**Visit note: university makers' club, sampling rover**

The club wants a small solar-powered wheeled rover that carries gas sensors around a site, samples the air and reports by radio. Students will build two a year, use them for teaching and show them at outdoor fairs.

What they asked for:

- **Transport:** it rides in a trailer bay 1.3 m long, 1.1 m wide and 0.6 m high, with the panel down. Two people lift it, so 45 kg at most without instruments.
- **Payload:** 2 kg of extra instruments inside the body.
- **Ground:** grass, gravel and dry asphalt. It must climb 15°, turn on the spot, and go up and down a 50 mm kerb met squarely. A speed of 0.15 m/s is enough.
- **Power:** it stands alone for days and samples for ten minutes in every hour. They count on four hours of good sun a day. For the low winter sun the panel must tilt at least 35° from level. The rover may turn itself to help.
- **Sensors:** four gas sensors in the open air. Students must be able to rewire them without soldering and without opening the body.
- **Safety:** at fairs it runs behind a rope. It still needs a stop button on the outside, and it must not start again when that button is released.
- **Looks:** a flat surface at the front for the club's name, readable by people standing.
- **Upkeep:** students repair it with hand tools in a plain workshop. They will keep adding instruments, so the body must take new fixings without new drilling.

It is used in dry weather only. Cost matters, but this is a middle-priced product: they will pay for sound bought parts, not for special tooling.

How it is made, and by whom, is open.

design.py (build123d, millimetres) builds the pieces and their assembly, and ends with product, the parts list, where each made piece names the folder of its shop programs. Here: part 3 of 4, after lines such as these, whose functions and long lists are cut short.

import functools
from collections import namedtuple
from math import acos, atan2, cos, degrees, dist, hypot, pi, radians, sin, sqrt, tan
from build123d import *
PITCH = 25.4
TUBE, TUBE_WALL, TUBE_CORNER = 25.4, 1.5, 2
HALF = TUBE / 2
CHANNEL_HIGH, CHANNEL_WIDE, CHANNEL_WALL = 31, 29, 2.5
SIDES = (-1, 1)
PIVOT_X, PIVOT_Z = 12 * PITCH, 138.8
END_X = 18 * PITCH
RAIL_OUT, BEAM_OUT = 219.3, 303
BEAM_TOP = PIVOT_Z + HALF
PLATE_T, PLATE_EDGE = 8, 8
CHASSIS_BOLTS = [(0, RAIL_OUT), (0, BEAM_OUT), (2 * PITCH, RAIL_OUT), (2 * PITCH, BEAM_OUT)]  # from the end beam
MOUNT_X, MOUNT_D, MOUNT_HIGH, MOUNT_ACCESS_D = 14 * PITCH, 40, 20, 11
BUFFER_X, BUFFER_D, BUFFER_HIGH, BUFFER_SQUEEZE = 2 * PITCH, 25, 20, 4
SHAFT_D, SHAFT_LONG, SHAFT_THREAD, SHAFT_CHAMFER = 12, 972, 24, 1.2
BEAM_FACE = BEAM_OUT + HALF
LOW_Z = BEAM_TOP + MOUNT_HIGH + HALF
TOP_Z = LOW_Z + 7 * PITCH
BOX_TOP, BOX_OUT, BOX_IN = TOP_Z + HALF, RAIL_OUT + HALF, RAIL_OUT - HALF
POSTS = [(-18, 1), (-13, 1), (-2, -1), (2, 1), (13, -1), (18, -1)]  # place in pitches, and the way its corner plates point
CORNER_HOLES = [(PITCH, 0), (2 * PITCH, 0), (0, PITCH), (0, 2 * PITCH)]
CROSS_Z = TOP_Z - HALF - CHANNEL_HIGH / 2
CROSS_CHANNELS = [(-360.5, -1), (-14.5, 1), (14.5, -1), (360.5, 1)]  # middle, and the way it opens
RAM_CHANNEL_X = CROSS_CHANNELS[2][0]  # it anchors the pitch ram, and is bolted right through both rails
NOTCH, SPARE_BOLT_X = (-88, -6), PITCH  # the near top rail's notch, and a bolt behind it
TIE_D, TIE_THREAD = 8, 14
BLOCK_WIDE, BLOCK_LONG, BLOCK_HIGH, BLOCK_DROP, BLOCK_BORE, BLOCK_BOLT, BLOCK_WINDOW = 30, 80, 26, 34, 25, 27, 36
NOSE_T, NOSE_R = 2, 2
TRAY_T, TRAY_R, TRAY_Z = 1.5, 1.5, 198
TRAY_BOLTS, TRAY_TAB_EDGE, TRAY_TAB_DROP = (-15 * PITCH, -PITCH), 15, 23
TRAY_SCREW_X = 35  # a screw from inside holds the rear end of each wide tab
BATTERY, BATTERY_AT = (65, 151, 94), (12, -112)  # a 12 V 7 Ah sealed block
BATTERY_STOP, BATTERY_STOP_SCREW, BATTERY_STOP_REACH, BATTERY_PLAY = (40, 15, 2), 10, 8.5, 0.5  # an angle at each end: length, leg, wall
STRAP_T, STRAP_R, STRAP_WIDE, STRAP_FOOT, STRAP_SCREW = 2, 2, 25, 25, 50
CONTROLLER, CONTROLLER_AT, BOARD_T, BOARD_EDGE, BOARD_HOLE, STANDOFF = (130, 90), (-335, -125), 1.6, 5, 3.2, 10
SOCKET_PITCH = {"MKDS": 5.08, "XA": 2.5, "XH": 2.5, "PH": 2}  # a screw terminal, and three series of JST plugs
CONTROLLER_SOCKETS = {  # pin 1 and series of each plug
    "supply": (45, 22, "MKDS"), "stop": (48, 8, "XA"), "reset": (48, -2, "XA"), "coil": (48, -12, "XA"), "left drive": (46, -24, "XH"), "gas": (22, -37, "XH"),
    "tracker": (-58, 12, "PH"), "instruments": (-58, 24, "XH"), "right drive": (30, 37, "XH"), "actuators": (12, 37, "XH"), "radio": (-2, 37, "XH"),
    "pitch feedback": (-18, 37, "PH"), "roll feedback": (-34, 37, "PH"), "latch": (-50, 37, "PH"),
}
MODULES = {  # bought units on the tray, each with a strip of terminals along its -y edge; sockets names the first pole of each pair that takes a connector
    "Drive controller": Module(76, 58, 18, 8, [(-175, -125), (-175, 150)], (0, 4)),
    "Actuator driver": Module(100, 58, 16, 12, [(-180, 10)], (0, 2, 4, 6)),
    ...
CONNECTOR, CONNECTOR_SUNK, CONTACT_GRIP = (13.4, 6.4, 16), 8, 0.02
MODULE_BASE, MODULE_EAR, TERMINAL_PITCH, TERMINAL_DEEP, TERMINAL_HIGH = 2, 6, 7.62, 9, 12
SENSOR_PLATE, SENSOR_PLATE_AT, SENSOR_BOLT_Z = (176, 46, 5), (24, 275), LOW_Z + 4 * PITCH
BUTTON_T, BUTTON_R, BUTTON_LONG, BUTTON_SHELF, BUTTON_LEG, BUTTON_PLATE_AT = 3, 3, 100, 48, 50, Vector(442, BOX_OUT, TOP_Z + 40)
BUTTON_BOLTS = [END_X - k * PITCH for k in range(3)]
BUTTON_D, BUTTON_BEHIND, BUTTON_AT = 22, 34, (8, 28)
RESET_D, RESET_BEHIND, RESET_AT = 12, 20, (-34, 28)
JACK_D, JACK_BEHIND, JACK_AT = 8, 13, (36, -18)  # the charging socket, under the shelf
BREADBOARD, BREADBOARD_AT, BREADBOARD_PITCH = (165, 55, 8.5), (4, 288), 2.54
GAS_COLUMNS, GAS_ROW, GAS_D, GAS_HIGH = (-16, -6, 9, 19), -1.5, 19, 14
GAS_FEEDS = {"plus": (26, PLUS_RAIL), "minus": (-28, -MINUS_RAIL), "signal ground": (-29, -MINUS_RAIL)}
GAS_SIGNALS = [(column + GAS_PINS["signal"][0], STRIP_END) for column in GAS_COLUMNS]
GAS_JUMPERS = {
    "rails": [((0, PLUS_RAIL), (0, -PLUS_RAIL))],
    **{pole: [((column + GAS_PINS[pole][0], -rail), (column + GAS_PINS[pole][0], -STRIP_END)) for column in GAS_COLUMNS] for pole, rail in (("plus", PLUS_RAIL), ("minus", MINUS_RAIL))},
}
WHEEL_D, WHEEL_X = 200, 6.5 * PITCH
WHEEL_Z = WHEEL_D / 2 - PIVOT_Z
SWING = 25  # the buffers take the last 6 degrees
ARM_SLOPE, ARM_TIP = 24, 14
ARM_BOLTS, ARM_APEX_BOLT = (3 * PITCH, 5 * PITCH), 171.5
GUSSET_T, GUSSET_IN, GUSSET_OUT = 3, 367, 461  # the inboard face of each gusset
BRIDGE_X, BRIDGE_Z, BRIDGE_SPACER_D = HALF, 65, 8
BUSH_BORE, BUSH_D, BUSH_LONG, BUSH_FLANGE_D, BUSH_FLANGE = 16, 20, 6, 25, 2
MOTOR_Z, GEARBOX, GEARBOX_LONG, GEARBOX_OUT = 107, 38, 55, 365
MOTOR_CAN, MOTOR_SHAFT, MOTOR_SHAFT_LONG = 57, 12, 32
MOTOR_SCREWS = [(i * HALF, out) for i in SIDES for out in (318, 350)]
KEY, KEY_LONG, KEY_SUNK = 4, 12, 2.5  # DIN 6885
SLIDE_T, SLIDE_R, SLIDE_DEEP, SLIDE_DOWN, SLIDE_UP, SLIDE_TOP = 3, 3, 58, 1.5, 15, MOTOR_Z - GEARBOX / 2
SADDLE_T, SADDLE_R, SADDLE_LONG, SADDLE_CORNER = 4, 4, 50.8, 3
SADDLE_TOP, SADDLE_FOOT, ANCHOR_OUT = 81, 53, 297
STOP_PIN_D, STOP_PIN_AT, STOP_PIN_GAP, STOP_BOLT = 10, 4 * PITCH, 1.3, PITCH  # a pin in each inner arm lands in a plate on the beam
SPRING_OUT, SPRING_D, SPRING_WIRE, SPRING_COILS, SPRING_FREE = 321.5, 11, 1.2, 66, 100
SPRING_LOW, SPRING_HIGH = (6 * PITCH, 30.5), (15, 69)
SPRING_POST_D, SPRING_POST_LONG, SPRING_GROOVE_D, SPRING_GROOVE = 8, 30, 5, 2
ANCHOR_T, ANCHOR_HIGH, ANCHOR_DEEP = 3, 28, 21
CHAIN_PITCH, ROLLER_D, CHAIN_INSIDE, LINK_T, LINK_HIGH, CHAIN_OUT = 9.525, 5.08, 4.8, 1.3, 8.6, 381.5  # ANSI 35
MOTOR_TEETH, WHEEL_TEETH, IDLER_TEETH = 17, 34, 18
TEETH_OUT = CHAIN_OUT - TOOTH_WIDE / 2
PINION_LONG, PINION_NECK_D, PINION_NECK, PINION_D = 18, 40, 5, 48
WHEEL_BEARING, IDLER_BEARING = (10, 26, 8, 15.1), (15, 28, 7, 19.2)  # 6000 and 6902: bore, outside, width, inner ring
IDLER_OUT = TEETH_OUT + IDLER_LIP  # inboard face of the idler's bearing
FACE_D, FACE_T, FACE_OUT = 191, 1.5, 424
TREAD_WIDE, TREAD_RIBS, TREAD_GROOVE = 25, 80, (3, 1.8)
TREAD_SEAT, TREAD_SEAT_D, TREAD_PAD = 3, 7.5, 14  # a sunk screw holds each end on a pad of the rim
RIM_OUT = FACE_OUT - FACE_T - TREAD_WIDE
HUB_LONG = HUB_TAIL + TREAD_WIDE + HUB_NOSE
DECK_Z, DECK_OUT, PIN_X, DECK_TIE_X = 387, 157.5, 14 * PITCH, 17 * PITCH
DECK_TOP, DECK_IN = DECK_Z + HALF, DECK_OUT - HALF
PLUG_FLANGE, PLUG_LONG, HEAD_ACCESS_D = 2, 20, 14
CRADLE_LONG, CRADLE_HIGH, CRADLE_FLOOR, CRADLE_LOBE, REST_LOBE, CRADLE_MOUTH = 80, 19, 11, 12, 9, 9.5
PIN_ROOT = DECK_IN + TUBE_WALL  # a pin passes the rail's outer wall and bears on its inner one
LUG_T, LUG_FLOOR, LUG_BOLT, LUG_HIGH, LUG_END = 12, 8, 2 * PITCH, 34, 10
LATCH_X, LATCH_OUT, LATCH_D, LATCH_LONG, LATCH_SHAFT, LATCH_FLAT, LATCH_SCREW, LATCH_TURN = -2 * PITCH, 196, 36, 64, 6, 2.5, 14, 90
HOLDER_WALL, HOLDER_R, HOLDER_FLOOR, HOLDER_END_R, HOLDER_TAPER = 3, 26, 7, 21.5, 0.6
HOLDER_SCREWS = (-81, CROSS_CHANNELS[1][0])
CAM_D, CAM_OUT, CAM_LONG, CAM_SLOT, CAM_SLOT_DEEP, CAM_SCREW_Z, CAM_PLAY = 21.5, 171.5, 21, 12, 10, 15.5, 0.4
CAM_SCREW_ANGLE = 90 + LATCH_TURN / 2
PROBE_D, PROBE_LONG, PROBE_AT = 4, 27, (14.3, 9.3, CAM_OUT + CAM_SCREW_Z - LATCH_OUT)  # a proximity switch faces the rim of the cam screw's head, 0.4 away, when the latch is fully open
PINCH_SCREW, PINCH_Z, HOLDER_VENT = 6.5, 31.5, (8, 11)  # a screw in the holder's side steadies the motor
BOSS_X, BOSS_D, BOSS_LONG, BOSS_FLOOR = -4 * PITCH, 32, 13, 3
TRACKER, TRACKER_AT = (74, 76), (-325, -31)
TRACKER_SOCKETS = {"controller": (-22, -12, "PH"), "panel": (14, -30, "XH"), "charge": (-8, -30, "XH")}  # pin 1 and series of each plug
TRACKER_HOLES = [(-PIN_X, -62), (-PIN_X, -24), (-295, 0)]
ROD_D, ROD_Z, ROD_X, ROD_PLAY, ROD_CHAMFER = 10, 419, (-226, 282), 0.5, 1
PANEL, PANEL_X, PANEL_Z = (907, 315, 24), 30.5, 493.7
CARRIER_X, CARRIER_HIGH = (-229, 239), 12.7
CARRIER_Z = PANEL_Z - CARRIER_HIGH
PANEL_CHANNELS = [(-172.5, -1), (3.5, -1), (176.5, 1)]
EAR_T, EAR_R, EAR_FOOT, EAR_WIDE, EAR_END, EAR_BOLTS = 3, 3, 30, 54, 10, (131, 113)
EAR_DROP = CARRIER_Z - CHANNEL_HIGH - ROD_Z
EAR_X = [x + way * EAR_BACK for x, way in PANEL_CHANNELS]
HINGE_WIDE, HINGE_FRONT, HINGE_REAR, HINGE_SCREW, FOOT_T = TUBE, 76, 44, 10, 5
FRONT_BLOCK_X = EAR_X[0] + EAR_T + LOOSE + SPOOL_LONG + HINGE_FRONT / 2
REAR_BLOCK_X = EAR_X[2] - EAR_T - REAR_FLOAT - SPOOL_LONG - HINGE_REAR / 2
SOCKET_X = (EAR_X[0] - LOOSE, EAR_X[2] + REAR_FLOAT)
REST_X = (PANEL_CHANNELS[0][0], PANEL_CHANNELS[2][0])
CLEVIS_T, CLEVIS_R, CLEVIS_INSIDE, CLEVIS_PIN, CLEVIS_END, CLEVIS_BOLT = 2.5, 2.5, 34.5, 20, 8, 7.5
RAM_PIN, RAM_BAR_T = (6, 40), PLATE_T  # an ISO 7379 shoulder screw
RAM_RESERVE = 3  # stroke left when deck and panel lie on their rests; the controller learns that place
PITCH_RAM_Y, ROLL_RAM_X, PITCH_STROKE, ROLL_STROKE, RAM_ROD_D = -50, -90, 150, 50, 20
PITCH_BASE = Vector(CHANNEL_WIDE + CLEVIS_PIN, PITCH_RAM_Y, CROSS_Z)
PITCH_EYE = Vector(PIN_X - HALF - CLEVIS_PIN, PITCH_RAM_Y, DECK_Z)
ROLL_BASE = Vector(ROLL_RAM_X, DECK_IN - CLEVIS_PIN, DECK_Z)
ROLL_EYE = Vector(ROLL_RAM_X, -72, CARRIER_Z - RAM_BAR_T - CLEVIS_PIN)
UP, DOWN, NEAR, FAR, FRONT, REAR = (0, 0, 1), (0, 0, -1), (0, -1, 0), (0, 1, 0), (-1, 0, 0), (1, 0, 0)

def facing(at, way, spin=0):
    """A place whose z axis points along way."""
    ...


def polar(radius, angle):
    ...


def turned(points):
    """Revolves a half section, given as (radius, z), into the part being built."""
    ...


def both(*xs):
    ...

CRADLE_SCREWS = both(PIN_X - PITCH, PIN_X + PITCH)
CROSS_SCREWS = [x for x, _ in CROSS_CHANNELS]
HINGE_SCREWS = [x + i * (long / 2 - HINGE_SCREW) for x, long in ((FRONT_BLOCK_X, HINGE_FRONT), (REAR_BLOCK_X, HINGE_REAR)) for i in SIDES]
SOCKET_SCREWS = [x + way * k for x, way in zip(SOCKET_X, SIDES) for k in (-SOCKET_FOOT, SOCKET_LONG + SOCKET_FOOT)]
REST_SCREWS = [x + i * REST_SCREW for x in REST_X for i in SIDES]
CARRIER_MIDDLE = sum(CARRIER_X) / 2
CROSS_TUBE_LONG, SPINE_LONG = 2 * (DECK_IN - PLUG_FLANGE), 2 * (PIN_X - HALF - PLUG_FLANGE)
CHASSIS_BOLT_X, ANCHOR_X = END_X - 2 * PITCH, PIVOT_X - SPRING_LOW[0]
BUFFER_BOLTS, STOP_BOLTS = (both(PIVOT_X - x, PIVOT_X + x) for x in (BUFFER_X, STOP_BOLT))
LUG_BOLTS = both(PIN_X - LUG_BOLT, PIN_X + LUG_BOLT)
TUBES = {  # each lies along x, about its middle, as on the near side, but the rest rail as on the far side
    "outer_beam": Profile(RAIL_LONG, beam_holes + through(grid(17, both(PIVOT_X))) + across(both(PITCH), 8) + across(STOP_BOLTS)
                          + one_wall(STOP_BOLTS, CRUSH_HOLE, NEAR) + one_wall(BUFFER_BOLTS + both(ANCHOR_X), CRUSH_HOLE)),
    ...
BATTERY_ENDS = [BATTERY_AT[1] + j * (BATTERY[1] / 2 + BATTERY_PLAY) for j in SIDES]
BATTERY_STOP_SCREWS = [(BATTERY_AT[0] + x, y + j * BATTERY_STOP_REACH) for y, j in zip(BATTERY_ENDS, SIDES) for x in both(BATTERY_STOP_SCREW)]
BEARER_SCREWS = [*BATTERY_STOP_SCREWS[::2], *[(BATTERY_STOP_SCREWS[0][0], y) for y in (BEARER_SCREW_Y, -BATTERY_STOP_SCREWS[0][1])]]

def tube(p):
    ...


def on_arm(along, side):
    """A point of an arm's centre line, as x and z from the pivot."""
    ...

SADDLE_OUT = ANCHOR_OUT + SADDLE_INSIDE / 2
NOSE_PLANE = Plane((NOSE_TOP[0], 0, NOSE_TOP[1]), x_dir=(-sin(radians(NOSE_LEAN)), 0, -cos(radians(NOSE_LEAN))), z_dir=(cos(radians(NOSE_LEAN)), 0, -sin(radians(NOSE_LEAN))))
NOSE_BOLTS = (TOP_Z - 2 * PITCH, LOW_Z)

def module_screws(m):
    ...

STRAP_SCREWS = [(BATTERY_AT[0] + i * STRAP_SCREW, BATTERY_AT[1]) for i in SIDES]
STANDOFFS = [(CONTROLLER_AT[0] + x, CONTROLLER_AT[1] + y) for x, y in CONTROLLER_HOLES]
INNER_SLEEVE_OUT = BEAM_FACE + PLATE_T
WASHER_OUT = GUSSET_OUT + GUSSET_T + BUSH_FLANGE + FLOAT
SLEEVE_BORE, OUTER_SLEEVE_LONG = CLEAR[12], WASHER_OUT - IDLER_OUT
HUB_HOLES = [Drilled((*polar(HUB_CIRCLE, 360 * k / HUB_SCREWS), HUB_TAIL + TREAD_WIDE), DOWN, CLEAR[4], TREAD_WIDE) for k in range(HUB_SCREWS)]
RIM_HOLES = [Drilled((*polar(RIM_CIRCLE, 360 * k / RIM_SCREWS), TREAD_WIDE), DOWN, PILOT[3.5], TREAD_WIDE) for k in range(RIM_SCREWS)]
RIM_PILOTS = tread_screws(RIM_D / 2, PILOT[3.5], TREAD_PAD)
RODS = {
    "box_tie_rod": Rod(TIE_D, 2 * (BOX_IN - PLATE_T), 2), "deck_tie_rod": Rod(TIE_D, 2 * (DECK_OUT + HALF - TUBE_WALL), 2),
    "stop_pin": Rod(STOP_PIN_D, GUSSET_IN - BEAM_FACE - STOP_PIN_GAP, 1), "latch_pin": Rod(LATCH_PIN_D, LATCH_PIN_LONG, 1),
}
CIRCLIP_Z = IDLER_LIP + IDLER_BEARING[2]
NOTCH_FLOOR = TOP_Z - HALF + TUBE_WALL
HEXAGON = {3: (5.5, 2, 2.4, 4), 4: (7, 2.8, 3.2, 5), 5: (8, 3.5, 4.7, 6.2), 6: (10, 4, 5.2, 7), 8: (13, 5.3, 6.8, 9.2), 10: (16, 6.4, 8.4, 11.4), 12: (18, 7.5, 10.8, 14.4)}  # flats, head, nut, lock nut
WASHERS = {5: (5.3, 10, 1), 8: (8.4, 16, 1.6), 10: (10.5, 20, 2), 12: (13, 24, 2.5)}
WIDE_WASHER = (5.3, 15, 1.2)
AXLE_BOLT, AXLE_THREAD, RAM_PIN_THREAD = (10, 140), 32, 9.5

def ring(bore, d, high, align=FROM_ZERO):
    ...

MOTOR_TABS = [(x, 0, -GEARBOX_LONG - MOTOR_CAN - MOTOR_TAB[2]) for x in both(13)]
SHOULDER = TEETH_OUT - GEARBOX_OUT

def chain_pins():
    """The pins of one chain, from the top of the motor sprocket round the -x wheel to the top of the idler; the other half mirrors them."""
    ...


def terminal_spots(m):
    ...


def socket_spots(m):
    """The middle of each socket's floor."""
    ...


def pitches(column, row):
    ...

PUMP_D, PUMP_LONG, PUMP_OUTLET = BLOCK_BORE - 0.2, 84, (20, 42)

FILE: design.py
def make_reset_button():
    """A flush push button on a threaded barrel"""
    r = RESET_D / 2
    with BuildPart() as part:
        turned([(0, -RESET_BEHIND), (r - 1, -RESET_BEHIND), (r - 1, -10), (r, -10), (r, 0), (r + 2.5, 0), (r + 2.5, 3), (r, 3), (r - 1, 4), (0, 4)])
    return part.part


def make_reset_button_nut():
    return ring(RESET_D, 16, 3)


def make_charging_socket():
    """For a 5.5 x 2.1 barrel plug"""
    r = JACK_D / 2
    with BuildPart() as part:
        turned([(0, -JACK_BEHIND), (3.25, -JACK_BEHIND), (3.25, -8), (r, -8), (r, 0), (5, 0), (5, 2), (2.8, 2), (2.8, -7), (1, -7), (1, 1), (0, 1)])
    return part.part


def make_socket_nut():
    with BuildPart() as part:
        with BuildSketch():
            RegularPolygon(HEXAGON[JACK_D][0] / 2, 6, major_radius=False)
            Circle(JACK_D / 2, mode=Mode.SUBTRACT)
        extrude(amount=4)
    return part.part


# ================================================================ where each copy goes, and in which order
places, bodies, joins = {}, {"chassis": []}, []


def tube_at(point):
    """The copy of a square tube on whose wall this point lies."""
    for key, p in TUBES.items():
        piece = key.replace("_", " ").capitalize()
        for k, place in enumerate(places.get(piece, []), 1):
            x, y, z = (place.inverse() * Pos(*point)).position
            if abs(x) < p.long / 2 and max(abs(y), abs(z)) < HALF + 0.1:
                return f"{piece}-{k}"


class Bench:
    """One sub-assembly: it places copies in its own frame, and notes the order in which they go in."""

    def __init__(self, name, body, origin=Location()):
        self.name, self.body, self.origin, self.steps = name, body, origin, []

    def point(self, *p):
        return [round(v, 3) for v in (self.origin * Pos(*p)).position]

    def way(self, way):
        return [round(a - b, 4) for a, b in zip(self.point(*way), self.point(0, 0, 0))]

    def copy(self, piece, place, body=None):
        places.setdefault(piece, []).append(self.origin * place)
        name = f"{piece}-{len(places[piece])}"
        bodies.setdefault(body or self.body, []).append(name)
        return name

    def step(self, names, way=None, travel=40, **more):
        self.steps.append({"put": names, **({"from": self.way(way), "travel": travel} if way else {}), **more})

    def put(self, piece, spots, way=None, travel=40, body=None, **more):
        names = [self.copy(piece, p, body) for p in (spots if isinstance(spots, list) else [spots])]
        self.step(names, way, travel, **more)
        return names if isinstance(spots, list) else names[0]

    def screw(self, piece, points, way, body=None):
        """Screws, nuts or washers that bear at these points and stand out along way."""
        long = float(piece.rpartition("x")[2]) if "x" in piece else 12
        return self.put(piece, [facing(p, way) for p in points], way, long + 2, body)

    def bolt(self, piece, points, way, grip):
        """Bolts, and a lock nut on each, grip further on."""
        self.screw(piece, points, way)
        self.screw("Nut " + piece.split()[-1].partition("x")[0], [Vector(p) - Vector(way) * grip for p in points], tuple(-v for v in way))

    def sleeves(self, points, way, tube=None):
        """Crush sleeves, pushed into a tube at these points of the wall that looks along way; retaining compound keeps each in until its bolt is there."""
        for name, p in zip(self.put("Crush sleeve", [facing(p, -Vector(way)) for p in points], way, TUBE + 2), points):
            joins.append([name, tube or tube_at(self.point(*p)), "glue"])

    def take(self, other, way, travel):
        self.steps.append({"group": other.name, "steps": other.steps})
        self.step(["@" + other.name], way, travel)


def outward(out, x=0, z=0, spin=0):
    """On the near side: a place whose z axis points outboard, with its y axis up."""
    return facing((x, -out, z), NEAR, spin)


def flanking(j, out, x=0, z=0):
    """For a piece that is drawn as it lies on the near side; on the far side it is turned end for end."""
    return Pos(x, j * out, z) * Rot(0, 0, 90 + 90 * j)


def crosswise(x, z, way=-1):
    """For a tube or channel that lies across the rover; its own +y points along x by way."""
    return Pos(x, 0, z) * Rot(0, 0, -90 * way)


ENDS = (("front", -1), ("rear", 1))
FLANKS = (("left", -1), ("right", 1))  # the near side is the rover's left
joints, couples, stops, loops, springs, drives, rolling = [], [], [], [], [], [], []


def hinge(name, on, moves, at, axis, **more):
    joints.append({"name": name, "type": "hinge", "on": on, "moves": moves, "at": list(at), "axis": list(axis), **more})

def lay_chassis(rover):
    """The ladder that carries the bogies and, on four rubber mounts, the box."""
    end_beam = lambda i: rover.put("End beam", crosswise(i * END_X, PIVOT_Z), (i, 0, 0) if i > 0 else None)
    end_beam(-1)
    rover.put("Inner beam", [Pos(0, j * RAIL_OUT, PIVOT_Z) for j in SIDES], UP)
    rover.put("Outer beam", [flanking(j, BEAM_OUT, z=PIVOT_Z) for j in SIDES], UP)
    end_beam(1)
    corners = [(i, j) for i in SIDES for j in SIDES]
    rover.sleeves([(i * (END_X - x), j * out, PIVOT_Z - HALF) for i, j in corners for x, out in CHASSIS_BOLTS], DOWN)
    rover.sleeves([(x, j * BEAM_OUT, BEAM_TOP) for x in BUFFER_BOLTS + both(ANCHOR_X) for j in SIDES], UP)
    rover.put("Chassis plate", [Pos(i * (END_X - PITCH), j * (RAIL_OUT + BEAM_OUT) / 2, PIVOT_Z - HALF - PLATE_T) for i, j in corners], DOWN)
    rover.screw("Bolt M5x35", [(i * (END_X - x), j * out, BEAM_TOP) for i, j in corners for x, out in CHASSIS_BOLTS if (x, out) != (0, BEAM_OUT)], UP)
    anchors = [(i * PIVOT_X + k * SPRING_LOW[0], j) for i, j in corners for k in SIDES]
    rover.put("Spring bracket", [flanking(j, BEAM_OUT, x, BEAM_TOP) for x, j in anchors], UP)
    rover.screw("Bolt M5x35", [(x, j * BEAM_OUT, BEAM_TOP + ANCHOR_T) for x, j in anchors if abs(x) > PIVOT_X], UP)
    rover.bolt("Bolt M5x35", [(x, j * BEAM_OUT, BEAM_TOP + ANCHOR_T) for x, j in anchors if abs(x) < PIVOT_X], UP, ANCHOR_T + TUBE)
    for j in SIDES:
        z = PIVOT_Z + SPRING_LOW[1]
        rover.put("Spring post", [facing((x, j * ANCHOR_OUT, z), (0, j, 0)) for x, k in anchors if k == j], (0, j, 0))
        rover.screw("Bolt M5x12", [(x, j * (ANCHOR_OUT - ANCHOR_T), z) for x, k in anchors if k == j], (0, -j, 0))
    spots = [(i * PIVOT_X + k * BUFFER_X, j * BEAM_OUT) for i, j in corners for k in SIDES]
    rover.put("Buffer", [Pos(*p, BEAM_TOP) for p in spots], UP)
    rover.screw("Bolt M5x35", [(*p, PIVOT_Z - HALF) for p in spots], DOWN)
    rover.put("Rubber mount", [Pos(i * MOUNT_X, j * RAIL_OUT, BEAM_TOP) for i, j in corners], UP)
    rover.put("Cap screw M6x8", [facing((i * MOUNT_X, j * RAIL_OUT, BEAM_TOP - TUBE_WALL), DOWN) for i, j in corners], DOWN)
    rover.put("Shaft tube", [facing((i * PIVOT_X, -BEAM_FACE, PIVOT_Z), FAR) for i in SIDES], NEAR, 2 * BEAM_FACE + 20)
    stop_plates = {}
    for j in SIDES:
        rover.sleeves([(x, j * BEAM_FACE, PIVOT_Z) for x in STOP_BOLTS], (0, j, 0))
        for i in SIDES:
            stop_plates[i, j] = rover.put("Stop plate", flanking(j, 0, i * PIVOT_X) * outward(BEAM_FACE, z=PIVOT_Z), (0, j, 0))
        rover.put("Bolt M5x35", [facing((x, j * (BEAM_OUT - HALF), PIVOT_Z), (0, -j, 0)) for x in STOP_BOLTS], path=[[0, -j * 37, 0], [0, 0, -60]])
    rover.put("Pivot shaft", [facing((i * PIVOT_X, -SHAFT_LONG / 2, PIVOT_Z), FAR) for i in SIDES], NEAR, SHAFT_LONG)
    return stop_plates


def put_bearing(bench, piece, place, way, inner_body, seat):
    rings = [bench.copy(piece + " outer ring", place), bench.copy(piece + " inner ring", place, inner_body)]
    bench.step(rings, way, 20)
    joins.append([rings[0], seat, "press"])
    return rings[1]


def lay_wheel(name, bogie, side, spin):
    wheel = Bench(name, name, bogie.origin * Pos(side * WHEEL_X, 0, WHEEL_Z) * Rot(0, -spin, 0))
    hub = wheel.put("Hub", outward(TEETH_OUT))
    put_bearing(wheel, "Wheel bearing", outward(TEETH_OUT), FAR, bogie.body, hub)
    wheel.put("Middle axle spacer", outward(TEETH_OUT + WHEEL_BEARING[2]), NEAR, 50, bogie.body)
    put_bearing(wheel, "Wheel bearing", outward(TEETH_OUT + HUB_LONG - WHEEL_BEARING[2]), NEAR, bogie.body, hub)
    wheel.put("Wheel face", outward(RIM_OUT - FACE_T), FAR)
    gear = wheel.put("Wheel sprocket", outward(TEETH_OUT), FAR)
    wheel.put("Rim", outward(RIM_OUT), NEAR)
    tread = wheel.put("Tread", outward(RIM_OUT), NEAR)
    for h in RIM_PILOTS:
        x, z, way = *h.at[:2], (-h.way[0], 0, -h.way[1])
        wheel.screw("Tapping screw 3.5x13", [Vector(x, -RIM_OUT - TREAD_WIDE / 2, z) + Vector(way) * TREAD_SEAT], way)
    wheel.put("Wheel face", outward(FACE_OUT - FACE_T), NEAR)
    wheel.bolt("Cap screw M4x50", [(h.at[0], -FACE_OUT, h.at[1]) for h in HUB_HOLES], NEAR, FACE_OUT - TEETH_OUT)
    for out, way in ((FACE_OUT, NEAR), (RIM_OUT - FACE_T, FAR)):  # from both faces, so that only low heads pass the chain
        wheel.screw("Tapping screw 3.5x13", [(h.at[0], -out, h.at[1]) for h in RIM_HOLES], way)
    bogie.put("Outer axle spacer", outward(TEETH_OUT + HUB_LONG, side * WHEEL_X, WHEEL_Z), FAR, AXLE_BOLT[1])
    bogie.take(wheel, FAR, AXLE_BOLT[1])
    bogie.put("Inner axle spacer", outward(GUSSET_IN, side * WHEEL_X, WHEEL_Z), FAR, AXLE_BOLT[1])
    hinge(name, bogie.body, name, wheel.point(0, -CHAIN_OUT, 0), FAR)
    rolling.append([name, tread])
    return gear


def lay_bogie_side(bench, out, flange, apex=0):
    """A gusset with its bush and its two arms; flange is the side of the bush's flange, -1 inboard, and apex the arm that has a third bolt."""
    gusset = bench.put("Gusset", outward(out))
    way = (0, -flange, 0)
    bush = bench.put("Bush", facing((0, -(out + GUSSET_T / 2 + flange * (GUSSET_T / 2 + BUSH_FLANGE)), 0), (0, flange, 0)), way)
    joins.append([bush, gusset, "press"])
    for i, hand in zip(SIDES, ("Left", "Right")):
        spots = [on_arm(s, i) for s in [*ARM_BOLTS, *[ARM_APEX_BOLT] * (i == apex)]]
        limb = Bench(f"{bench.name} {hand.lower()} arm", bench.body, bench.origin)
        name = limb.put(hand + " arm", Pos(i * WHEEL_X, HALF - out, WHEEL_Z) * Rot(0, 0, 90 + 90 * i) * Rot(0, -ARM_SLOPE, 0))
        sleeve = limb.put("Axle sleeve", outward(out - TUBE + TUBE_WALL, i * WHEEL_X, WHEEL_Z), (i * cos(radians(ARM_SLOPE)), 0, -sin(radians(ARM_SLOPE))))
        joins.append([sleeve, name, "glue"])  # so that it stays on the hole while a wheel is changed
        limb.sleeves([(x, -out, z) for x, z in spots], NEAR, name)
        bench.take(limb, FAR, 40)
        bench.bolt("Bolt M5x35", [(x, -out - GUSSET_T, z) for x, z in spots], NEAR, GUSSET_T + TUBE)


def lay_idler(name, bogie):
    idler = Bench(name, name, bogie.origin)
    gear = idler.put("Idler", outward(TEETH_OUT, spin=90))
    inner_ring = put_bearing(idler, "Idler bearing", outward(IDLER_OUT), NEAR, "chassis", gear)
    joins.append([idler.put("Circlip", outward(TEETH_OUT + CIRCLIP_Z), NEAR, 20), gear, "snap"])
    joins.append([inner_ring, idler.put("Outer sleeve", outward(IDLER_OUT), NEAR, 30, "chassis"), "press"])
    bogie.take(idler, FAR, OUTER_SLEEVE_LONG + 10)
    hinge(name, bogie.body, name, bogie.point(0, -CHAIN_OUT, 0), FAR)
    return gear


def receptacle_place(pole, end):
    """In the bogie's frame; the barrels point up on a front bogie and down on a rear one."""
    return outward(GEARBOX_OUT, 0, MOTOR_Z) * Pos(*MOTOR_TABS[pole]) * Rot(0, 0, 90 + 90 * end)


def lay_motor(name, bogie, end):
    unit = Bench(name + " unit", bogie.body, bogie.origin)
    unit.put("Motor plate", Pos(0, -GUSSET_IN, SLIDE_TOP))
    at = outward(GEARBOX_OUT, 0, MOTOR_Z)
    turning = at * Rot(0, 0, 90)  # a roller seat lies on top
    motor = [unit.copy("Gearmotor", at), unit.copy("Gearmotor shaft", turning, name)]
    unit.step(motor, UP)
    unit.screw("Button screw M4x10", [(x, -out, SLIDE_TOP - SLIDE_T) for x, out in MOTOR_SCREWS], DOWN)
    for flag in unit.put("Blade receptacle", [receptacle_place(pole, end) for pole in (0, 1)], FAR, 10):
        joins.append([flag, motor[0], "press"])
    unit.put("Key", turning * Plane((MOTOR_SHAFT / 2 - KEY_SUNK, 0, SHOULDER + PINION_LONG / 2), x_dir=UP, z_dir=REAR).location, UP, 20, name)
    gear = unit.put("Motor sprocket", turning * Pos(0, 0, SHOULDER), NEAR, 30, name)
    unit.screw("Wide washer", [(0, -TEETH_OUT - PINION_LONG, MOTOR_Z)], NEAR, name)
    unit.screw("Cap screw M5x12", [(0, -TEETH_OUT - PINION_LONG - WIDE_WASHER[2], MOTOR_Z)], NEAR, name)
    bogie.take(unit, UP, 80)
    hinge(name, bogie.body, name, bogie.point(0, -CHAIN_OUT, MOTOR_Z), FAR)
    drives.append({"joint": name, "by": motor, "rated": 3.4, "peak": 5.8, "speed": 210, "brake": False})  # the peak is at the controller's limit of 5 A
    return gear


def lay_motor_bracket(bogie):
    bracket = Bench(bogie.name + " bracket", bogie.body, bogie.origin)
    bracket.put("Motor bracket", Pos(0, -SADDLE_OUT, SADDLE_TOP) * Rot(180, 0, 0))
    for i in SIDES:
        bracket.put("Spring post", outward(ANCHOR_OUT, i * SPRING_HIGH[0], SPRING_HIGH[1]), (i, 0, 0))
    bracket.screw("Bolt M5x12", [(x, SADDLE_T - ANCHOR_OUT, SPRING_HIGH[1]) for x in both(SPRING_HIGH[0])], FAR)
    bogie.take(bracket, FAR, 30)


WHEEL_TURNS = {("front", -1): 93, ("front", 1): 165, ("rear", -1): 82, ("rear", 1): 168}


def wheel_spin(side, wanted):
    """The angle nearest to wanted at which the wheel's teeth meet the chain."""
    x, z = min(chain_pins())
    seat, step = degrees(atan2(z - WHEEL_Z, -side * (x + WHEEL_X))), 360 / WHEEL_TEETH
    return seat + step * round((wanted - seat) / step)


def lay_bogie(rover, end, i, flank, j, stop_plate):
    """It is built from its outer side inward; the axle and bridge bolts go in first, and everything else is threaded on them."""
    name = f"{end} {flank}"
    bogie = Bench(name + " bogie", name + " bogie", Pos(i * PIVOT_X, 0, PIVOT_Z) * Rot(0, 0, 90 + 90 * j))
    hinge(bogie.body, "chassis", bogie.body, bogie.point(0, -CHAIN_OUT, 0), bogie.way(FAR), range=[-SWING, SWING])  # it swings only on uneven ground
    lay_bogie_side(bogie, GUSSET_OUT, 1, -j if i < 0 else 0)
    axles, washer = lambda out: [(x, -out, WHEEL_Z) for x in both(WHEEL_X)], WASHERS[10][2]
    bridge = lambda out: [(x, -out, BRIDGE_Z) for x in both(BRIDGE_X)]
    bogie.screw("Washer M10", axles(GUSSET_OUT), NEAR)
    bogie.put("Axle bolt", [facing(p, NEAR) for p in axles(GUSSET_OUT + washer)], NEAR, AXLE_BOLT[1] + 2)
    bogie.screw("Bolt M5x120", bridge(GUSSET_OUT + GUSSET_T), NEAR)
    bogie.put("Bridge cap", Pos(0, HALF - GUSSET_OUT, BRIDGE_Z), FAR, 125)
    bogie.put("Bridge spacer", [facing(p, NEAR) for p in bridge(GUSSET_IN + GUSSET_T)], FAR, 125)
    idler, motor = name + " idler", name + " motor"
    idler_gear = lay_idler(idler, bogie)
    wheels = {f"{name} {'leading' if k == j else 'trailing'} wheel": k for k in SIDES}
    gears = {wheel: lay_wheel(wheel, bogie, k, wheel_spin(k, WHEEL_TURNS[end, k])) for wheel, k in wheels.items()}
    inner = Bench(name + " inner side", bogie.body, bogie.origin)
    lay_bogie_side(inner, GUSSET_IN, -1)
    pin_spots = [(x, -GUSSET_IN, z) for x, z in (on_arm(STOP_PIN_AT, k) for k in SIDES)]
    pins = dict(zip(SIDES, inner.put("Stop pin", [facing(p, FAR) for p in pin_spots], FAR, 60)))
    inner.screw("Bolt M5x12", [Vector(p) + Vector(NEAR) * GUSSET_T for p in pin_spots], NEAR)
    bogie.take(inner, FAR, 60)
    bogie.put("Washer M10", [facing(p, FAR) for p in axles(GUSSET_IN - TUBE)], FAR, 25)
    bogie.put("Nut M10", [facing(p, FAR) for p in axles(GUSSET_IN - TUBE - washer)], FAR, 25)
    bogie.put("Inner sleeve", outward(INNER_SLEEVE_OUT), FAR, 60, "chassis")
    pinion = lay_motor(motor, bogie, i)
    lay_motor_bracket(bogie)
    chain = bogie.put("Chain", outward(CHAIN_OUT), in_place="threaded")
    bogie.put("Nut M5", [facing(p, FAR) for p in bridge(GUSSET_IN - SLIDE_T - SADDLE_T)], FAR, 18)  # tightened with the motor plate raised until the chain is snug
    couples.extend({"follows": wheel, "drive": motor, "between": [gear, pinion], "belt": chain} for wheel, gear in gears.items())
    couples.append({"follows": idler, "drive": motor, "between": [idler_gear, pinion], "belt": chain, "crossed": True})
    rover.take(bogie, (0, j, 0), 220)
    rover.screw("Washer M12", [(i * PIVOT_X, j * WASHER_OUT, PIVOT_Z)], (0, j, 0))
    rover.screw("Nut M12", [(i * PIVOT_X, j * (WASHER_OUT + WASHERS[12][2]), PIVOT_Z)], (0, j, 0))
    for k in SIDES:
        low, high = (Vector(bogie.point(k * x, -SPRING_OUT, z)) for x, z in (SPRING_LOW, SPRING_HIGH))
        along = (high - low).normalized()
        low, high = low + along * SPRING_GROOVE_D / 2, high - along * SPRING_GROOVE_D / 2
        spring = rover.put("Spring", Plane(low, x_dir=FAR, z_dir=along).location, UP)
        springs.append({"copy": spring, "from": ["chassis", list(low)], "to": [bogie.body, list(high)]})
        stops.append({"joint": bogie.body, "at": k * SWING, "between": [pins[k], stop_plate]})  # from 19 degrees on, a foot of the motor bracket presses a rubber buffer
    return bogie


def put_clevis(bench, pin, way, axis, bolt, grip):
    """A clevis that opens along way, with its pin along axis."""
    way, axis = Vector(way), Vector(axis)
    base = pin - way * CLEVIS_PIN
    if grip == TUBE:
        bench.sleeves([base + axis * k for k in both(CLEVIS_BOLT)], tuple(way))
    bench.put("Clevis", Plane(base, x_dir=axis.cross(way), z_dir=way).location, tuple(way))
    bench.bolt(bolt, [base + way * CLEVIS_T + axis * k for k in both(CLEVIS_BOLT)], tuple(way), CLEVIS_T + grip)


def lay_tray():
    tray = Bench("tray", "chassis", Pos(0, 0, TRAY_Z))
    floor = tray.put("Tray", Location())
    for name in tray.put("Standoff", [Pos(*p, -TRAY_T) for p in STANDOFFS], DOWN):
        joins.append([name, floor, "press"])
    tray.put("Controller board", Pos(*CONTROLLER_AT, STANDOFF - TRAY_T), UP)
    tray.screw("Cap screw M3x8", [(*p, STANDOFF - TRAY_T + BOARD_T) for p in STANDOFFS], UP)
    modules = {name: tray.put(name, [Pos(*p) for p in m.places], UP) for name, m in MODULES.items()}
    tray.screw("Tapping screw 2.9x6.5", [(*p, MODULE_BASE) for m in MODULES.values() for p in module_screws(m)], UP)
    for name, m in MODULES.items():
        for (x, y), module in zip(m.places, modules[name]):
            for spot in socket_spots(m):
                joins.append([tray.put("Lead connector", Pos(x, y) * Pos(spot), UP, 20), module, "press"])
    tray.put("Tray bearer", Pos(BATTERY_AT[0], 0, -TRAY_T) * Rot(0, 0, -90) * Rot(180, 0, 0), DOWN)
    tray.put("Battery stop", [Pos(BATTERY_AT[0], y) * Rot(0, 0, 90 - 90 * j) for y, j in zip(BATTERY_ENDS, SIDES)], UP)
    tray.screw("Tapping screw 4.2x9.5", [(*p, BATTERY_STOP[2]) for p in BATTERY_STOP_SCREWS] + [(*p, 0) for p in BEARER_SCREWS if p not in BATTERY_STOP_SCREWS], UP)
    tray.put("Battery", Pos(*BATTERY_AT), UP, 100)
    pad = tray.put("Battery pad", Pos(*BATTERY_AT, BATTERY[2]), UP)
    joins.append([pad, tray.put("Battery strap", Pos(*BATTERY_AT), UP, 110), "glue"])  # by its self-adhesive back
    tray.screw("Tapping screw 4.2x9.5", [(*p, STRAP_T) for p in STRAP_SCREWS], UP)
    return tray


def lay_latch(rover):
    latch = Bench("latch", "chassis", Pos(LATCH_X, 0, DECK_Z))
    holder = latch.put("Latch holder", outward(LATCH_OUT))
    motor = [latch.copy("Latch motor", outward(LATCH_OUT)), latch.copy("Latch motor shaft", outward(LATCH_OUT, spin=CAM_SCREW_ANGLE), "latch")]
    latch.step(motor, NEAR, 80)
    latch.put("Cap screw M3x8", [facing((x, HOLDER_WALL - LATCH_OUT, 0), FAR) for x in both(LATCH_SCREW)], FAR)
    latch.screw("Tapping screw 2.9x6.5", [(-LATCH_D / 2 - PINCH_SCREW, -LATCH_OUT - PINCH_Z, 0)], FRONT)
    joins.append([latch.put("Latch switch", outward(LATCH_OUT) * facing(PROBE_AT, REAR), REAR), holder, "glue"])
    latch.put("Latch cam", outward(CAM_OUT), FAR, 30, "latch")
    x, z = polar(1, CAM_SCREW_ANGLE)
    screw = latch.put("Cap screw M4x10", Pos(0, -CAM_OUT - CAM_SCREW_Z) * facing(Vector(x, 0, z) * (LATCH_FLAT + 10), (x, 0, z)), (x, 0, z), 40, "latch")
    rover.take(latch, NEAR, 90)
    rover.put("Cap screw M4x16", [Pos(x, -RAIL_OUT, NOTCH_FLOOR + HOLDER_FLOOR) for x in HOLDER_SCREWS], UP, 80)
    rover.put("Nut M4", [facing((x, -RAIL_OUT, TOP_Z - HALF - under), DOWN) for x, under in zip(HOLDER_SCREWS, (0, CHANNEL_WALL))], path=[[0, 0, -9], [0, -80, 0]])
    hinge("latch", "chassis", "latch", latch.point(0, -LATCH_OUT, 0), FAR, range=[0, LATCH_TURN])
    stops.extend({"joint": "latch", "at": at, "between": [screw, holder]} for at in (0, LATCH_TURN))  # the driver's current limit ends each turn
    drives.append({"joint": "latch", "by": motor, "rated": 1.0, "peak": 1.0, "speed": 120})


def lay_rod_block(i):
    rod = Bench(f"{ENDS[i > 0][0]} tie rod", "chassis", Pos(i * END_X, 0, TOP_Z) * Rot(0, 0, 90 + 90 * i))
    block = rod.put("Rod block", Location())
    for name in rod.put("Insert", [Pos(0, y, BLOCK_HIGH / 2) for y in both(BLOCK_BOLT)], UP):
        joins.append([name, block, "press"])  # knurled and melted in
    rod.put("Box tie rod", facing((0, -RODS["box_tie_rod"].long / 2, 0), FAR), NEAR, 260)
    rod.screw("Bolt M5x10", [(0, y, TIE_D / 2 + 10) for y in both(BLOCK_BOLT)], UP)
    if i < 0:
        rod.put("Pump", facing((-BLOCK_WIDE / 2, 0, -BLOCK_DROP), REAR), REAR, 50)
        rod.screw("Tapping screw 2.9x9.5", [(0, 0, -BLOCK_DROP - PUMP_D / 2 - 9.5)], DOWN)
    return rod


def lay_top_rail(piece, place, j):
    rail = Bench(piece.lower(), "chassis")
    rail.put(piece, place)
    rail.sleeves([(RAM_CHANNEL_X, j * RAIL_OUT, TOP_Z - HALF)], DOWN)
    return rail


def on_buttons(*p):
    return BUTTON_PLATE_AT + Vector(p)


def lay_buttons(box):
    box.put("Button plate", Pos(BUTTON_PLATE_AT), FAR, 30)
    for x, bolt in zip(BUTTON_BOLTS, ("Bolt M5x45", "Bolt M5x40", "Bolt M5x40")):
        box.screw(bolt, [(x, BOX_OUT + BUTTON_T, TOP_Z)], FAR)
    for piece, at in (("Stop button", BUTTON_AT), ("Reset button", RESET_AT)):
        box.put(piece, Pos(on_buttons(*at, 0)), UP, 50)
        box.put(piece + " nut", facing(on_buttons(*at, -BUTTON_T), DOWN), DOWN, 40)
    box.put("Charging socket", facing(on_buttons(JACK_AT[0], BUTTON_T, JACK_AT[1]), FAR), FAR, 20)
    box.put("Socket nut", facing(on_buttons(JACK_AT[0], 0, JACK_AT[1]), NEAR), NEAR, 15)


def on_breadboard(hole, out=0):
    x, z = pitches(*hole)
    return Vector(BREADBOARD_AT[0] + x, -BOX_OUT - SENSOR_PLATE[2] - BREADBOARD[2] - out, BREADBOARD_AT[1] + z)


def lay_box():
    box = Bench("box", "chassis")
    under = TOP_Z - HALF - CHANNEL_WALL
    box.take(lay_top_rail("Top rail", flanking(1, RAIL_OUT, z=TOP_Z), 1), None, 0)
    for k in (0, 3, 2):
        box.put("Cross channel", crosswise(CROSS_CHANNELS[k][0], CROSS_Z, CROSS_CHANNELS[k][1]), DOWN)
    put_clevis(box, PITCH_BASE, REAR, FAR, "Bolt M5x12", CHANNEL_WALL)
    box.take(lay_top_rail("Notched rail", Pos(0, -RAIL_OUT, TOP_Z), -1), UP, 40)
    box.screw("Button screw M4x35", [(RAM_CHANNEL_X, j * RAIL_OUT, BOX_TOP) for j in SIDES], UP)
    box.put("Nut M4", [facing((RAM_CHANNEL_X, j * RAIL_OUT, under), DOWN) for j in SIDES], path=[[0, 0, -9], [-40, 0, 0]])
    box.put("Cross channel", crosswise(CROSS_CHANNELS[1][0], CROSS_Z, CROSS_CHANNELS[1][1]), DOWN)
    seats = [(x, j * RAIL_OUT) for x in CROSS_SCREWS for j in SIDES if x != RAM_CHANNEL_X and (j > 0 or x not in HOLDER_SCREWS)]
    box.put("Tapping screw 4.2x13", [facing((*p, under), DOWN) for p in seats], DOWN, 50)
    for j in SIDES:
        upright = lambda k: flanking(j, RAIL_OUT, k * PITCH, (LOW_Z + TOP_Z) / 2) * Rot(0, 90, 0)
        box.put("Post", [upright(k) for k, _ in POSTS[1:-1]], DOWN)
        box.put("Bottom rail", flanking(j, RAIL_OUT, z=LOW_Z), DOWN)
        box.put("Corner post", [upright(POSTS[0][0]), upright(POSTS[-1][0])], (0, j, 0))
        plates, bolts = [], []
        for k, way in POSTS:
            for z, rise in ((LOW_Z, 1), (TOP_Z, -1)):
                if j < 0 and z == TOP_Z and NOTCH[0] < k * PITCH < NOTCH[1]:
                    continue  # the notch takes this plate's place
                normal = Vector(way, 0, 0).cross(Vector(0, 0, rise))
                plates.append(Plane((k * PITCH, j * (BOX_IN - PLATE_T / 2), z), x_dir=(way, 0, 0), z_dir=normal).location * Pos(0, 0, -PLATE_T / 2))
                bolts += [(k * PITCH + way * u, j * BOX_OUT, z + rise * v) for u, v in CORNER_HOLES]
        others = [*[(x, TOP_Z) for x in both(END_X)], (-END_X, NOSE_BOLTS[1]), *[(x, LOW_Z) for x in TRAY_BOLTS]]
        box.sleeves([(x, j * BOX_IN, z) for x, z in [*[p[::2] for p in bolts], *others]], (0, -j, 0))
        box.put("Corner plate", plates, (0, -j, 0))
        later = [(-END_X, NOSE_BOLTS[0]), *[(x, TOP_Z) for x in BUTTON_BOLTS if j > 0]]  # these hold the nose and the button plate too
        box.screw("Bolt M5x35", [p for p in bolts if all(dist(p[::2], q) > 1 for q in later)], (0, j, 0))
        seats = [(x, j * RAIL_OUT, LOW_Z + HALF) for x in both(MOUNT_X)]
        for name, p in zip(box.put("Mount sleeve", [facing(p, DOWN) for p in seats], UP, TUBE + 2), seats):
            joins.append([name, tube_at(p), "glue"])
    box.sleeves([(SPARE_BOLT_X, -BOX_IN, TOP_Z)], FAR)
    box.bolt("Bolt M5x35", [(SPARE_BOLT_X, -BOX_OUT, TOP_Z)], NEAR, TUBE)
    backing = box.put("Sensor plate", outward(BOX_OUT, *SENSOR_PLATE_AT), NEAR, 30)
    box.put("Cap screw M4x6", [facing((x, TUBE_WALL - BOX_OUT, SENSOR_BOLT_Z), FAR) for x in both(2 * PITCH)], FAR)
    board = box.put("Breadboard", outward(BOX_OUT + SENSOR_PLATE[2], *BREADBOARD_AT), NEAR)
    joins.append([board, backing, "glue"])  # by its self-adhesive back
    for name in box.put("Gas sensor", [facing(on_breadboard((column, GAS_ROW)), NEAR) for column in GAS_COLUMNS], NEAR):
        joins.append([name, board, "press"])  # spring contacts grip its pins
    box.take(lay_tray(), DOWN, 160)
    for j in SIDES:
        box.bolt("Cap screw M5x35", [(x, j * BOX_OUT, LOW_Z) for x in TRAY_BOLTS], (0, j, 0), TUBE + TRAY_T)
        box.screw("Tapping screw 4.2x9.5", [(TRAY_SCREW_X, j * (BOX_IN - TRAY_T), LOW_Z)], (0, -j, 0))
    for i in SIDES:
        box.take(lay_rod_block(i), UP, 90)
    box.put("Nose plate", NOSE_PLANE.location, FRONT, 80)
    lay_buttons(box)
    for j in SIDES:
        box.screw("Bolt M5x45", [(x, j * BOX_OUT, TOP_Z) for x in both(END_X) if j < 0 or x < 0], (0, j, 0))
        box.screw("Bolt M5x35", [(-END_X, j * (BOX_OUT + NOSE_T), NOSE_BOLTS[0])], (0, j, 0))
        box.bolt("Bolt M5x45", [(-END_X, j * (BOX_OUT + NOSE_T), NOSE_BOLTS[1])], (0, j, 0), NOSE_T + TUBE + PLATE_T)
    for piece, i in (("Hinge cradle", -1), ("Rest cradle", 1)):
        box.put(piece, [flanking(j, RAIL_OUT, i * PIN_X, BOX_TOP) for j in SIDES], UP)
    box.screw("Tapping screw 4.2x19", [(x, j * RAIL_OUT, BOX_TOP + CRADLE_FLOOR) for x in CRADLE_SCREWS for j in SIDES], UP)
    return box


def plugged(bench, piece, place, long, way=None):
    """A tube with a threaded plug pressed into each end."""
    part = Bench(piece.lower(), bench.body, place)
    name = part.put(piece, Location())
    for end in (FRONT, REAR):
        joins.append([part.put("Tube plug", facing(Vector(end) * (long / 2 + PLUG_FLANGE), end), end, 25), name, "press"])
    bench.take(part, way, 40)

def lay_deck():
    deck = Bench("deck", "deck")
    plugged(deck, "Spine", Pos(0, 0, DECK_Z), SPINE_LONG)
    for end, i in ENDS:
        plugged(deck, f"{end.capitalize()} cross tube", crosswise(i * PIN_X, DECK_Z), CROSS_TUBE_LONG, (i, 0, 0))
        deck.put("Cap screw M8x16", facing((i * (PIN_X - HALF + TUBE_WALL), 0, DECK_Z), (i, 0, 0)), (i, 0, 0), 50)
    put_clevis(deck, PITCH_EYE, FRONT, FAR, "Bolt M5x35", TUBE)
    deck.put("Hinge rail", Pos(0, -DECK_OUT, DECK_Z), NEAR)
    tie = RODS["deck_tie_rod"].long
    deck.put("Deck tie rod", [facing((x, -tie / 2, DECK_Z), FAR) for x in both(DECK_TIE_X)], FAR)
    deck.put("Rest rail", Pos(0, DECK_OUT, DECK_Z), FAR)
    out = DECK_OUT + HALF
    for j in SIDES:
        way = (0, j, 0)
        deck.screw("Bolt M5x12", [(x, j * out, DECK_Z) for x in both(DECK_TIE_X)], way)
        deck.sleeves([(x, j * out, DECK_Z) for x in LUG_BOLTS + [BOSS_X] * (j < 0)], way)
        deck.put("Lug", [facing((x, j * out, DECK_Z), way, 90 + 90 * j) for x in both(PIN_X)], way)
        deck.bolt("Bolt M5x40", [(x, j * (out + LUG_FLOOR), DECK_Z) for x in LUG_BOLTS], way, LUG_FLOOR + TUBE)
    deck.put("Deck boss", outward(out, BOSS_X, DECK_Z), NEAR)
    deck.bolt("Cap screw M5x35", [(BOSS_X, -out - BOSS_FLOOR, DECK_Z)], NEAR, BOSS_FLOOR + TUBE)
    deck.put("Latch pin", outward(PIN_ROOT, LATCH_X, DECK_Z), NEAR)
    deck.screw("Bolt M5x12", [(LATCH_X, -DECK_IN, DECK_Z)], FAR)
    put_clevis(deck, ROLL_BASE, NEAR, REAR, "Bolt M5x35", TUBE)
    on_rail = lambda x, j=-1: Pos(x, j * DECK_OUT, DECK_TOP)
    deck.put("Front hinge block", on_rail(FRONT_BLOCK_X), UP)
    deck.put("Rear hinge block", on_rail(REAR_BLOCK_X), UP)
    deck.put("Front socket", on_rail(SOCKET_X[0]) * Rot(0, 0, 180), UP)
    deck.put("Rear socket", on_rail(SOCKET_X[1]), UP)
    rests = deck.put("Panel rest", [on_rail(x, 1) for x in REST_X], UP)
    seats = [(x, -DECK_OUT) for x in HINGE_SCREWS + SOCKET_SCREWS] + [(x, DECK_OUT) for x in REST_SCREWS]
    deck.put("Tapping screw 4.2x13", [Pos(*p, DECK_TOP + FOOT_T) for p in seats], UP, 50)
    deck.put("Board spacer", [Pos(*p, DECK_TOP) for p in TRACKER_HOLES], UP)
    deck.put("Tracker board", Pos(*TRACKER_AT, DECK_TOP + STANDOFF), UP)
    deck.screw("Tapping screw 2.9x19", [(*p, DECK_TOP + STANDOFF + BOARD_T) for p in TRACKER_HOLES], UP)
    return deck


def lay_panel():
    panel = Bench("panel", "panel")
    at = Pos(PANEL_X, 0, PANEL_Z)
    corners = [at * Pos(i * PANEL[0] / 2, j * PANEL[1] / 2) * Rot(0, 0, turn) for i, j, turn in ((-1, -1, 0), (1, -1, 90), (1, 1, 180), (-1, 1, 270))]
    frame, caps = panel.copy("Panel frame", at), [panel.copy("Panel corner", p) for p in corners]
    panel.step([frame, panel.copy("Panel glass", at), *caps])
    joins.extend([cap, frame, "glue"] for cap in caps)
    panel.put("Carrier rail", [Pos(CARRIER_MIDDLE, y, CARRIER_Z + CARRIER_HIGH / 2) for y in both(DECK_IN)], DOWN)
    panel.put("Panel channel", [crosswise(x, CARRIER_Z - CHANNEL_HIGH / 2, way) for x, way in PANEL_CHANNELS], DOWN)
    panel.put("Tapping screw 4.8x25", [facing((x, y, CARRIER_Z - CHANNEL_WALL), DOWN) for x, _ in PANEL_CHANNELS for y in both(DECK_IN)], DOWN, 60)
    bar = Bench("ram bar", "panel")
    bar.put("Ram bar", crosswise(ROLL_RAM_X, CARRIER_Z - RAM_BAR_T))
    put_clevis(bar, ROLL_EYE, DOWN, REAR, "Bolt M5x20", RAM_BAR_T)
    panel.take(bar, DOWN, 60)
    panel.screw("Tapping screw 4.8x32", [(ROLL_RAM_X, y, CARRIER_Z - RAM_BAR_T) for y in both(DECK_IN)], DOWN)
    panel.put("Hinge bracket", [Pos(x, -DECK_OUT, ROD_Z) for x in EAR_X[:2]], DOWN)
    panel.put("Rear hinge bracket", Pos(EAR_X[2], -DECK_OUT, ROD_Z), DOWN)
    panel.bolt("Bolt M5x12", [(x, -out, ROD_Z + EAR_DROP - EAR_T) for x, _ in PANEL_CHANNELS for out in EAR_BOLTS], DOWN, EAR_T + CHANNEL_WALL)
    return panel


def pin_ram(rover, at, axis, body, leave=(0, 0, 130)):
    way = -Vector(axis)
    head = at + way * (CLEVIS_INSIDE / 2 + CLEVIS_T)
    rover.put("Ram pin", facing(head, way), tuple(way), RAM_PIN[1] + RAM_PIN_THREAD + 2, body)
    rover.put("Nut M5", facing(head - way * RAM_PIN[1], axis), body=body, path=[list(Vector(axis) * (RAM_PIN_THREAD + 0.5)), list(leave)])


def lay_ram(rover, piece, base, eye, axis, on, lifts, stroke, push=750, **slide):
    name, along = piece.lower(), (eye - base).normalized()
    at = Plane(base, x_dir=Vector(axis).cross(along), z_dir=along).location
    parts = [rover.copy(piece, at, name), rover.copy(piece + " rod", at, name + " rod")]
    rover.step(parts, UP, 130)
    pin_ram(rover, base, axis, on)
    hinge(name + " swing", on, name, base, axis)
    joints.append({"name": name, "type": "slide", "on": name, "moves": name + " rod", "at": list(base), "axis": list(along), "range": [0, stroke], **slide})
    loops.append({"between": [name + " rod", lifts], "at": list(eye), "axis": list(axis)})
    drives.append({"joint": name, "by": parts, "rated": push, "peak": push, "speed": 10, "brake": True})  # its screw locks itself; it has no separate brake


def lift_angle(pivot, base, eye, stroke):
    """How far a ram's full stroke turns what it lifts; the points lie in the plane of the turn."""
    a, b, c = dist(pivot, base), dist(pivot, eye), dist(base, eye)
    opening = lambda long: degrees(acos((a * a + b * b - long * long) / (2 * a * b)))
    return round(opening(c + stroke) - opening(c), 1)


PITCH_TRAVEL, ROLL_TRAVEL = PITCH_STROKE - RAM_RESERVE, ROLL_STROKE - RAM_RESERVE
PITCH_RANGE = lift_angle((-PIN_X, DECK_Z), (PITCH_BASE.X, PITCH_BASE.Z), (PITCH_EYE.X, PITCH_EYE.Z), PITCH_TRAVEL)
ROLL_RANGE = lift_angle((-DECK_OUT, ROD_Z), (ROLL_BASE.Y, ROLL_BASE.Z), (ROLL_EYE.Y, ROLL_EYE.Z), ROLL_TRAVEL)


def cable(d, finish, *spots, start=UP, end=DOWN):
    """A cable through spots, each a point on the chassis or (body, point); between its ends it heads from one neighbour to the other."""
    spots = [(p[0], Vector(p[1])) if not isinstance(p, Vector) and isinstance(p[0], str) else ("chassis", Vector(p)) for p in spots]
    runs = [(b[1] - a[1]).normalized() for a, b in zip(spots, spots[1:])]
    ways = [Vector(start or runs[0]), *[a + b for a, b in zip(runs, runs[1:])], Vector(end or runs[-1])]
    return {"d": d, "finish": finish, "through": [[body, [round(v, 2) for v in p], [round(v, 3) for v in way.normalized()]] for (body, p), way in zip(spots, ways)]}


def terminal(name, k, copy=0):
    m = MODULES[name]
    proud = CONNECTOR[2] - CONNECTOR_SUNK if k - k % 2 in m.sockets else 0
    return Vector(*m.places[copy], TRAY_Z + proud - 3) + Vector(terminal_spots(m)[k])


def plug(name, pin=0):
    x, y, series = CONTROLLER_SOCKETS[name]
    return Vector(CONTROLLER_AT[0] + x + pin * SOCKET_PITCH[series], CONTROLLER_AT[1] + y, TRAY_Z - TRAY_T + STANDOFF + BOARD_T)


def tracker_plug(name, pin=0):
    x, y, series = TRACKER_SOCKETS[name]
    return Vector(TRACKER_AT[0] + x + pin * SOCKET_PITCH[series], TRACKER_AT[1] + y, DECK_TOP + STANDOFF + BOARD_T)


RED, BLACK, GREY, WHITE, GREEN_WIRE, ORANGE = "#d41c24 plastic", "black plastic", "#8a9099 plastic", "#e8e2e2 plastic", "#14503a plastic", "#e8702a plastic"
POLES = ((0, RED), (1, BLACK))
HEAVY, MOTOR_WIRE, LIGHT, JUMPER, SIGNAL, CONDUIT = 3.6, 2.8, 1.8, 1.2, 3, 15  # 4, 1.5, 0.5 and 0.3 mm2, multicore, conduit with its corrugations


def over(p, high=262):
    return Vector(p.X, p.Y, high)


def hop(d, finish, a, b, high=262):
    """Up from one terminal, over the units on the tray and down to another."""
    reach = over(b) - over(a)
    lean = reach.normalized() * min(24, reach.length / 2)
    tops = [over(a, high) + lean, over(b, high) - lean] if reach.length > 70 else [over(a, high) + reach / 2]
    return cable(d, finish, a, over(a, high - 24), *tops, over(b, high - 24), b)


def tie(middle, wide, high, finish=BLACK):
    """A cable tie: a ring that stands across the rover."""
    spots = [middle + Vector(0, u * wide, v * high) for u, v in (polar(1, 45 * k) for k in range(9))]
    return cable(2.5, finish, *spots, end=UP)


def gas_wires():
    """Supply and signal leads come over the breadboard's top edge; jumpers join its rails to each sensor's strips."""
    def lead(d, colour, hole, source, gap, lane, rise=3):
        edge = lambda out, over_edge: on_breadboard((hole[0], 0), out) + Vector(0, 0, BREADBOARD[1] / 2 + over_edge)
        behind = edge(-BREADBOARD[2] / 2, 4)
        face = [on_breadboard((hole[0], row), rise) for row in (hole[1] + 2.5, 7) if hole[1] < 0]
        step = 3 * lane
        return cable(d, colour, on_breadboard(hole), *face, edge(3, -1), behind, ((gap + behind.X) / 2, -BOX_OUT - 2.5, behind.Z - 1), (gap, -BOX_OUT + 6, 311),
                     (gap - 4, -190 + step, 310), (gap / 3 - 80, -166 + step, 308), (-220, -150 + step, 300), over(source), source, start=NEAR)

    def jumper(colour, a, b):
        high = 2 + abs(a[1] - b[1]) / 6
        return cable(JUMPER, colour, on_breadboard(a), on_breadboard((a[0], (a[1] + b[1]) / 2), high), on_breadboard(b), start=NEAR, end=FAR)

    wires = [lead(JUMPER, RED, GAS_FEEDS["plus"], terminal("Converter", 4), 70, 0),
             lead(JUMPER, BLACK, GAS_FEEDS["minus"], terminal("Converter", 5), -67, 1, 11),  # the two black leads arch over the hose and hold it
             lead(JUMPER, BLACK, GAS_FEEDS["signal ground"], plug("gas"), -70, 2, 11)]
    wires += [lead(JUMPER, colour, hole, plug("gas", k), gap, 2 + k)
              for k, (colour, hole, gap) in enumerate(zip((GREY, GREEN_WIRE, GREEN_WIRE, RED), GAS_SIGNALS, (-33, -14, 24, 30)), 1)]
    return wires + [jumper(colour, *pair) for kind, colour in (("rails", RED), ("plus", WHITE), ("minus", ORANGE)) for pair in GAS_JUMPERS[kind]]
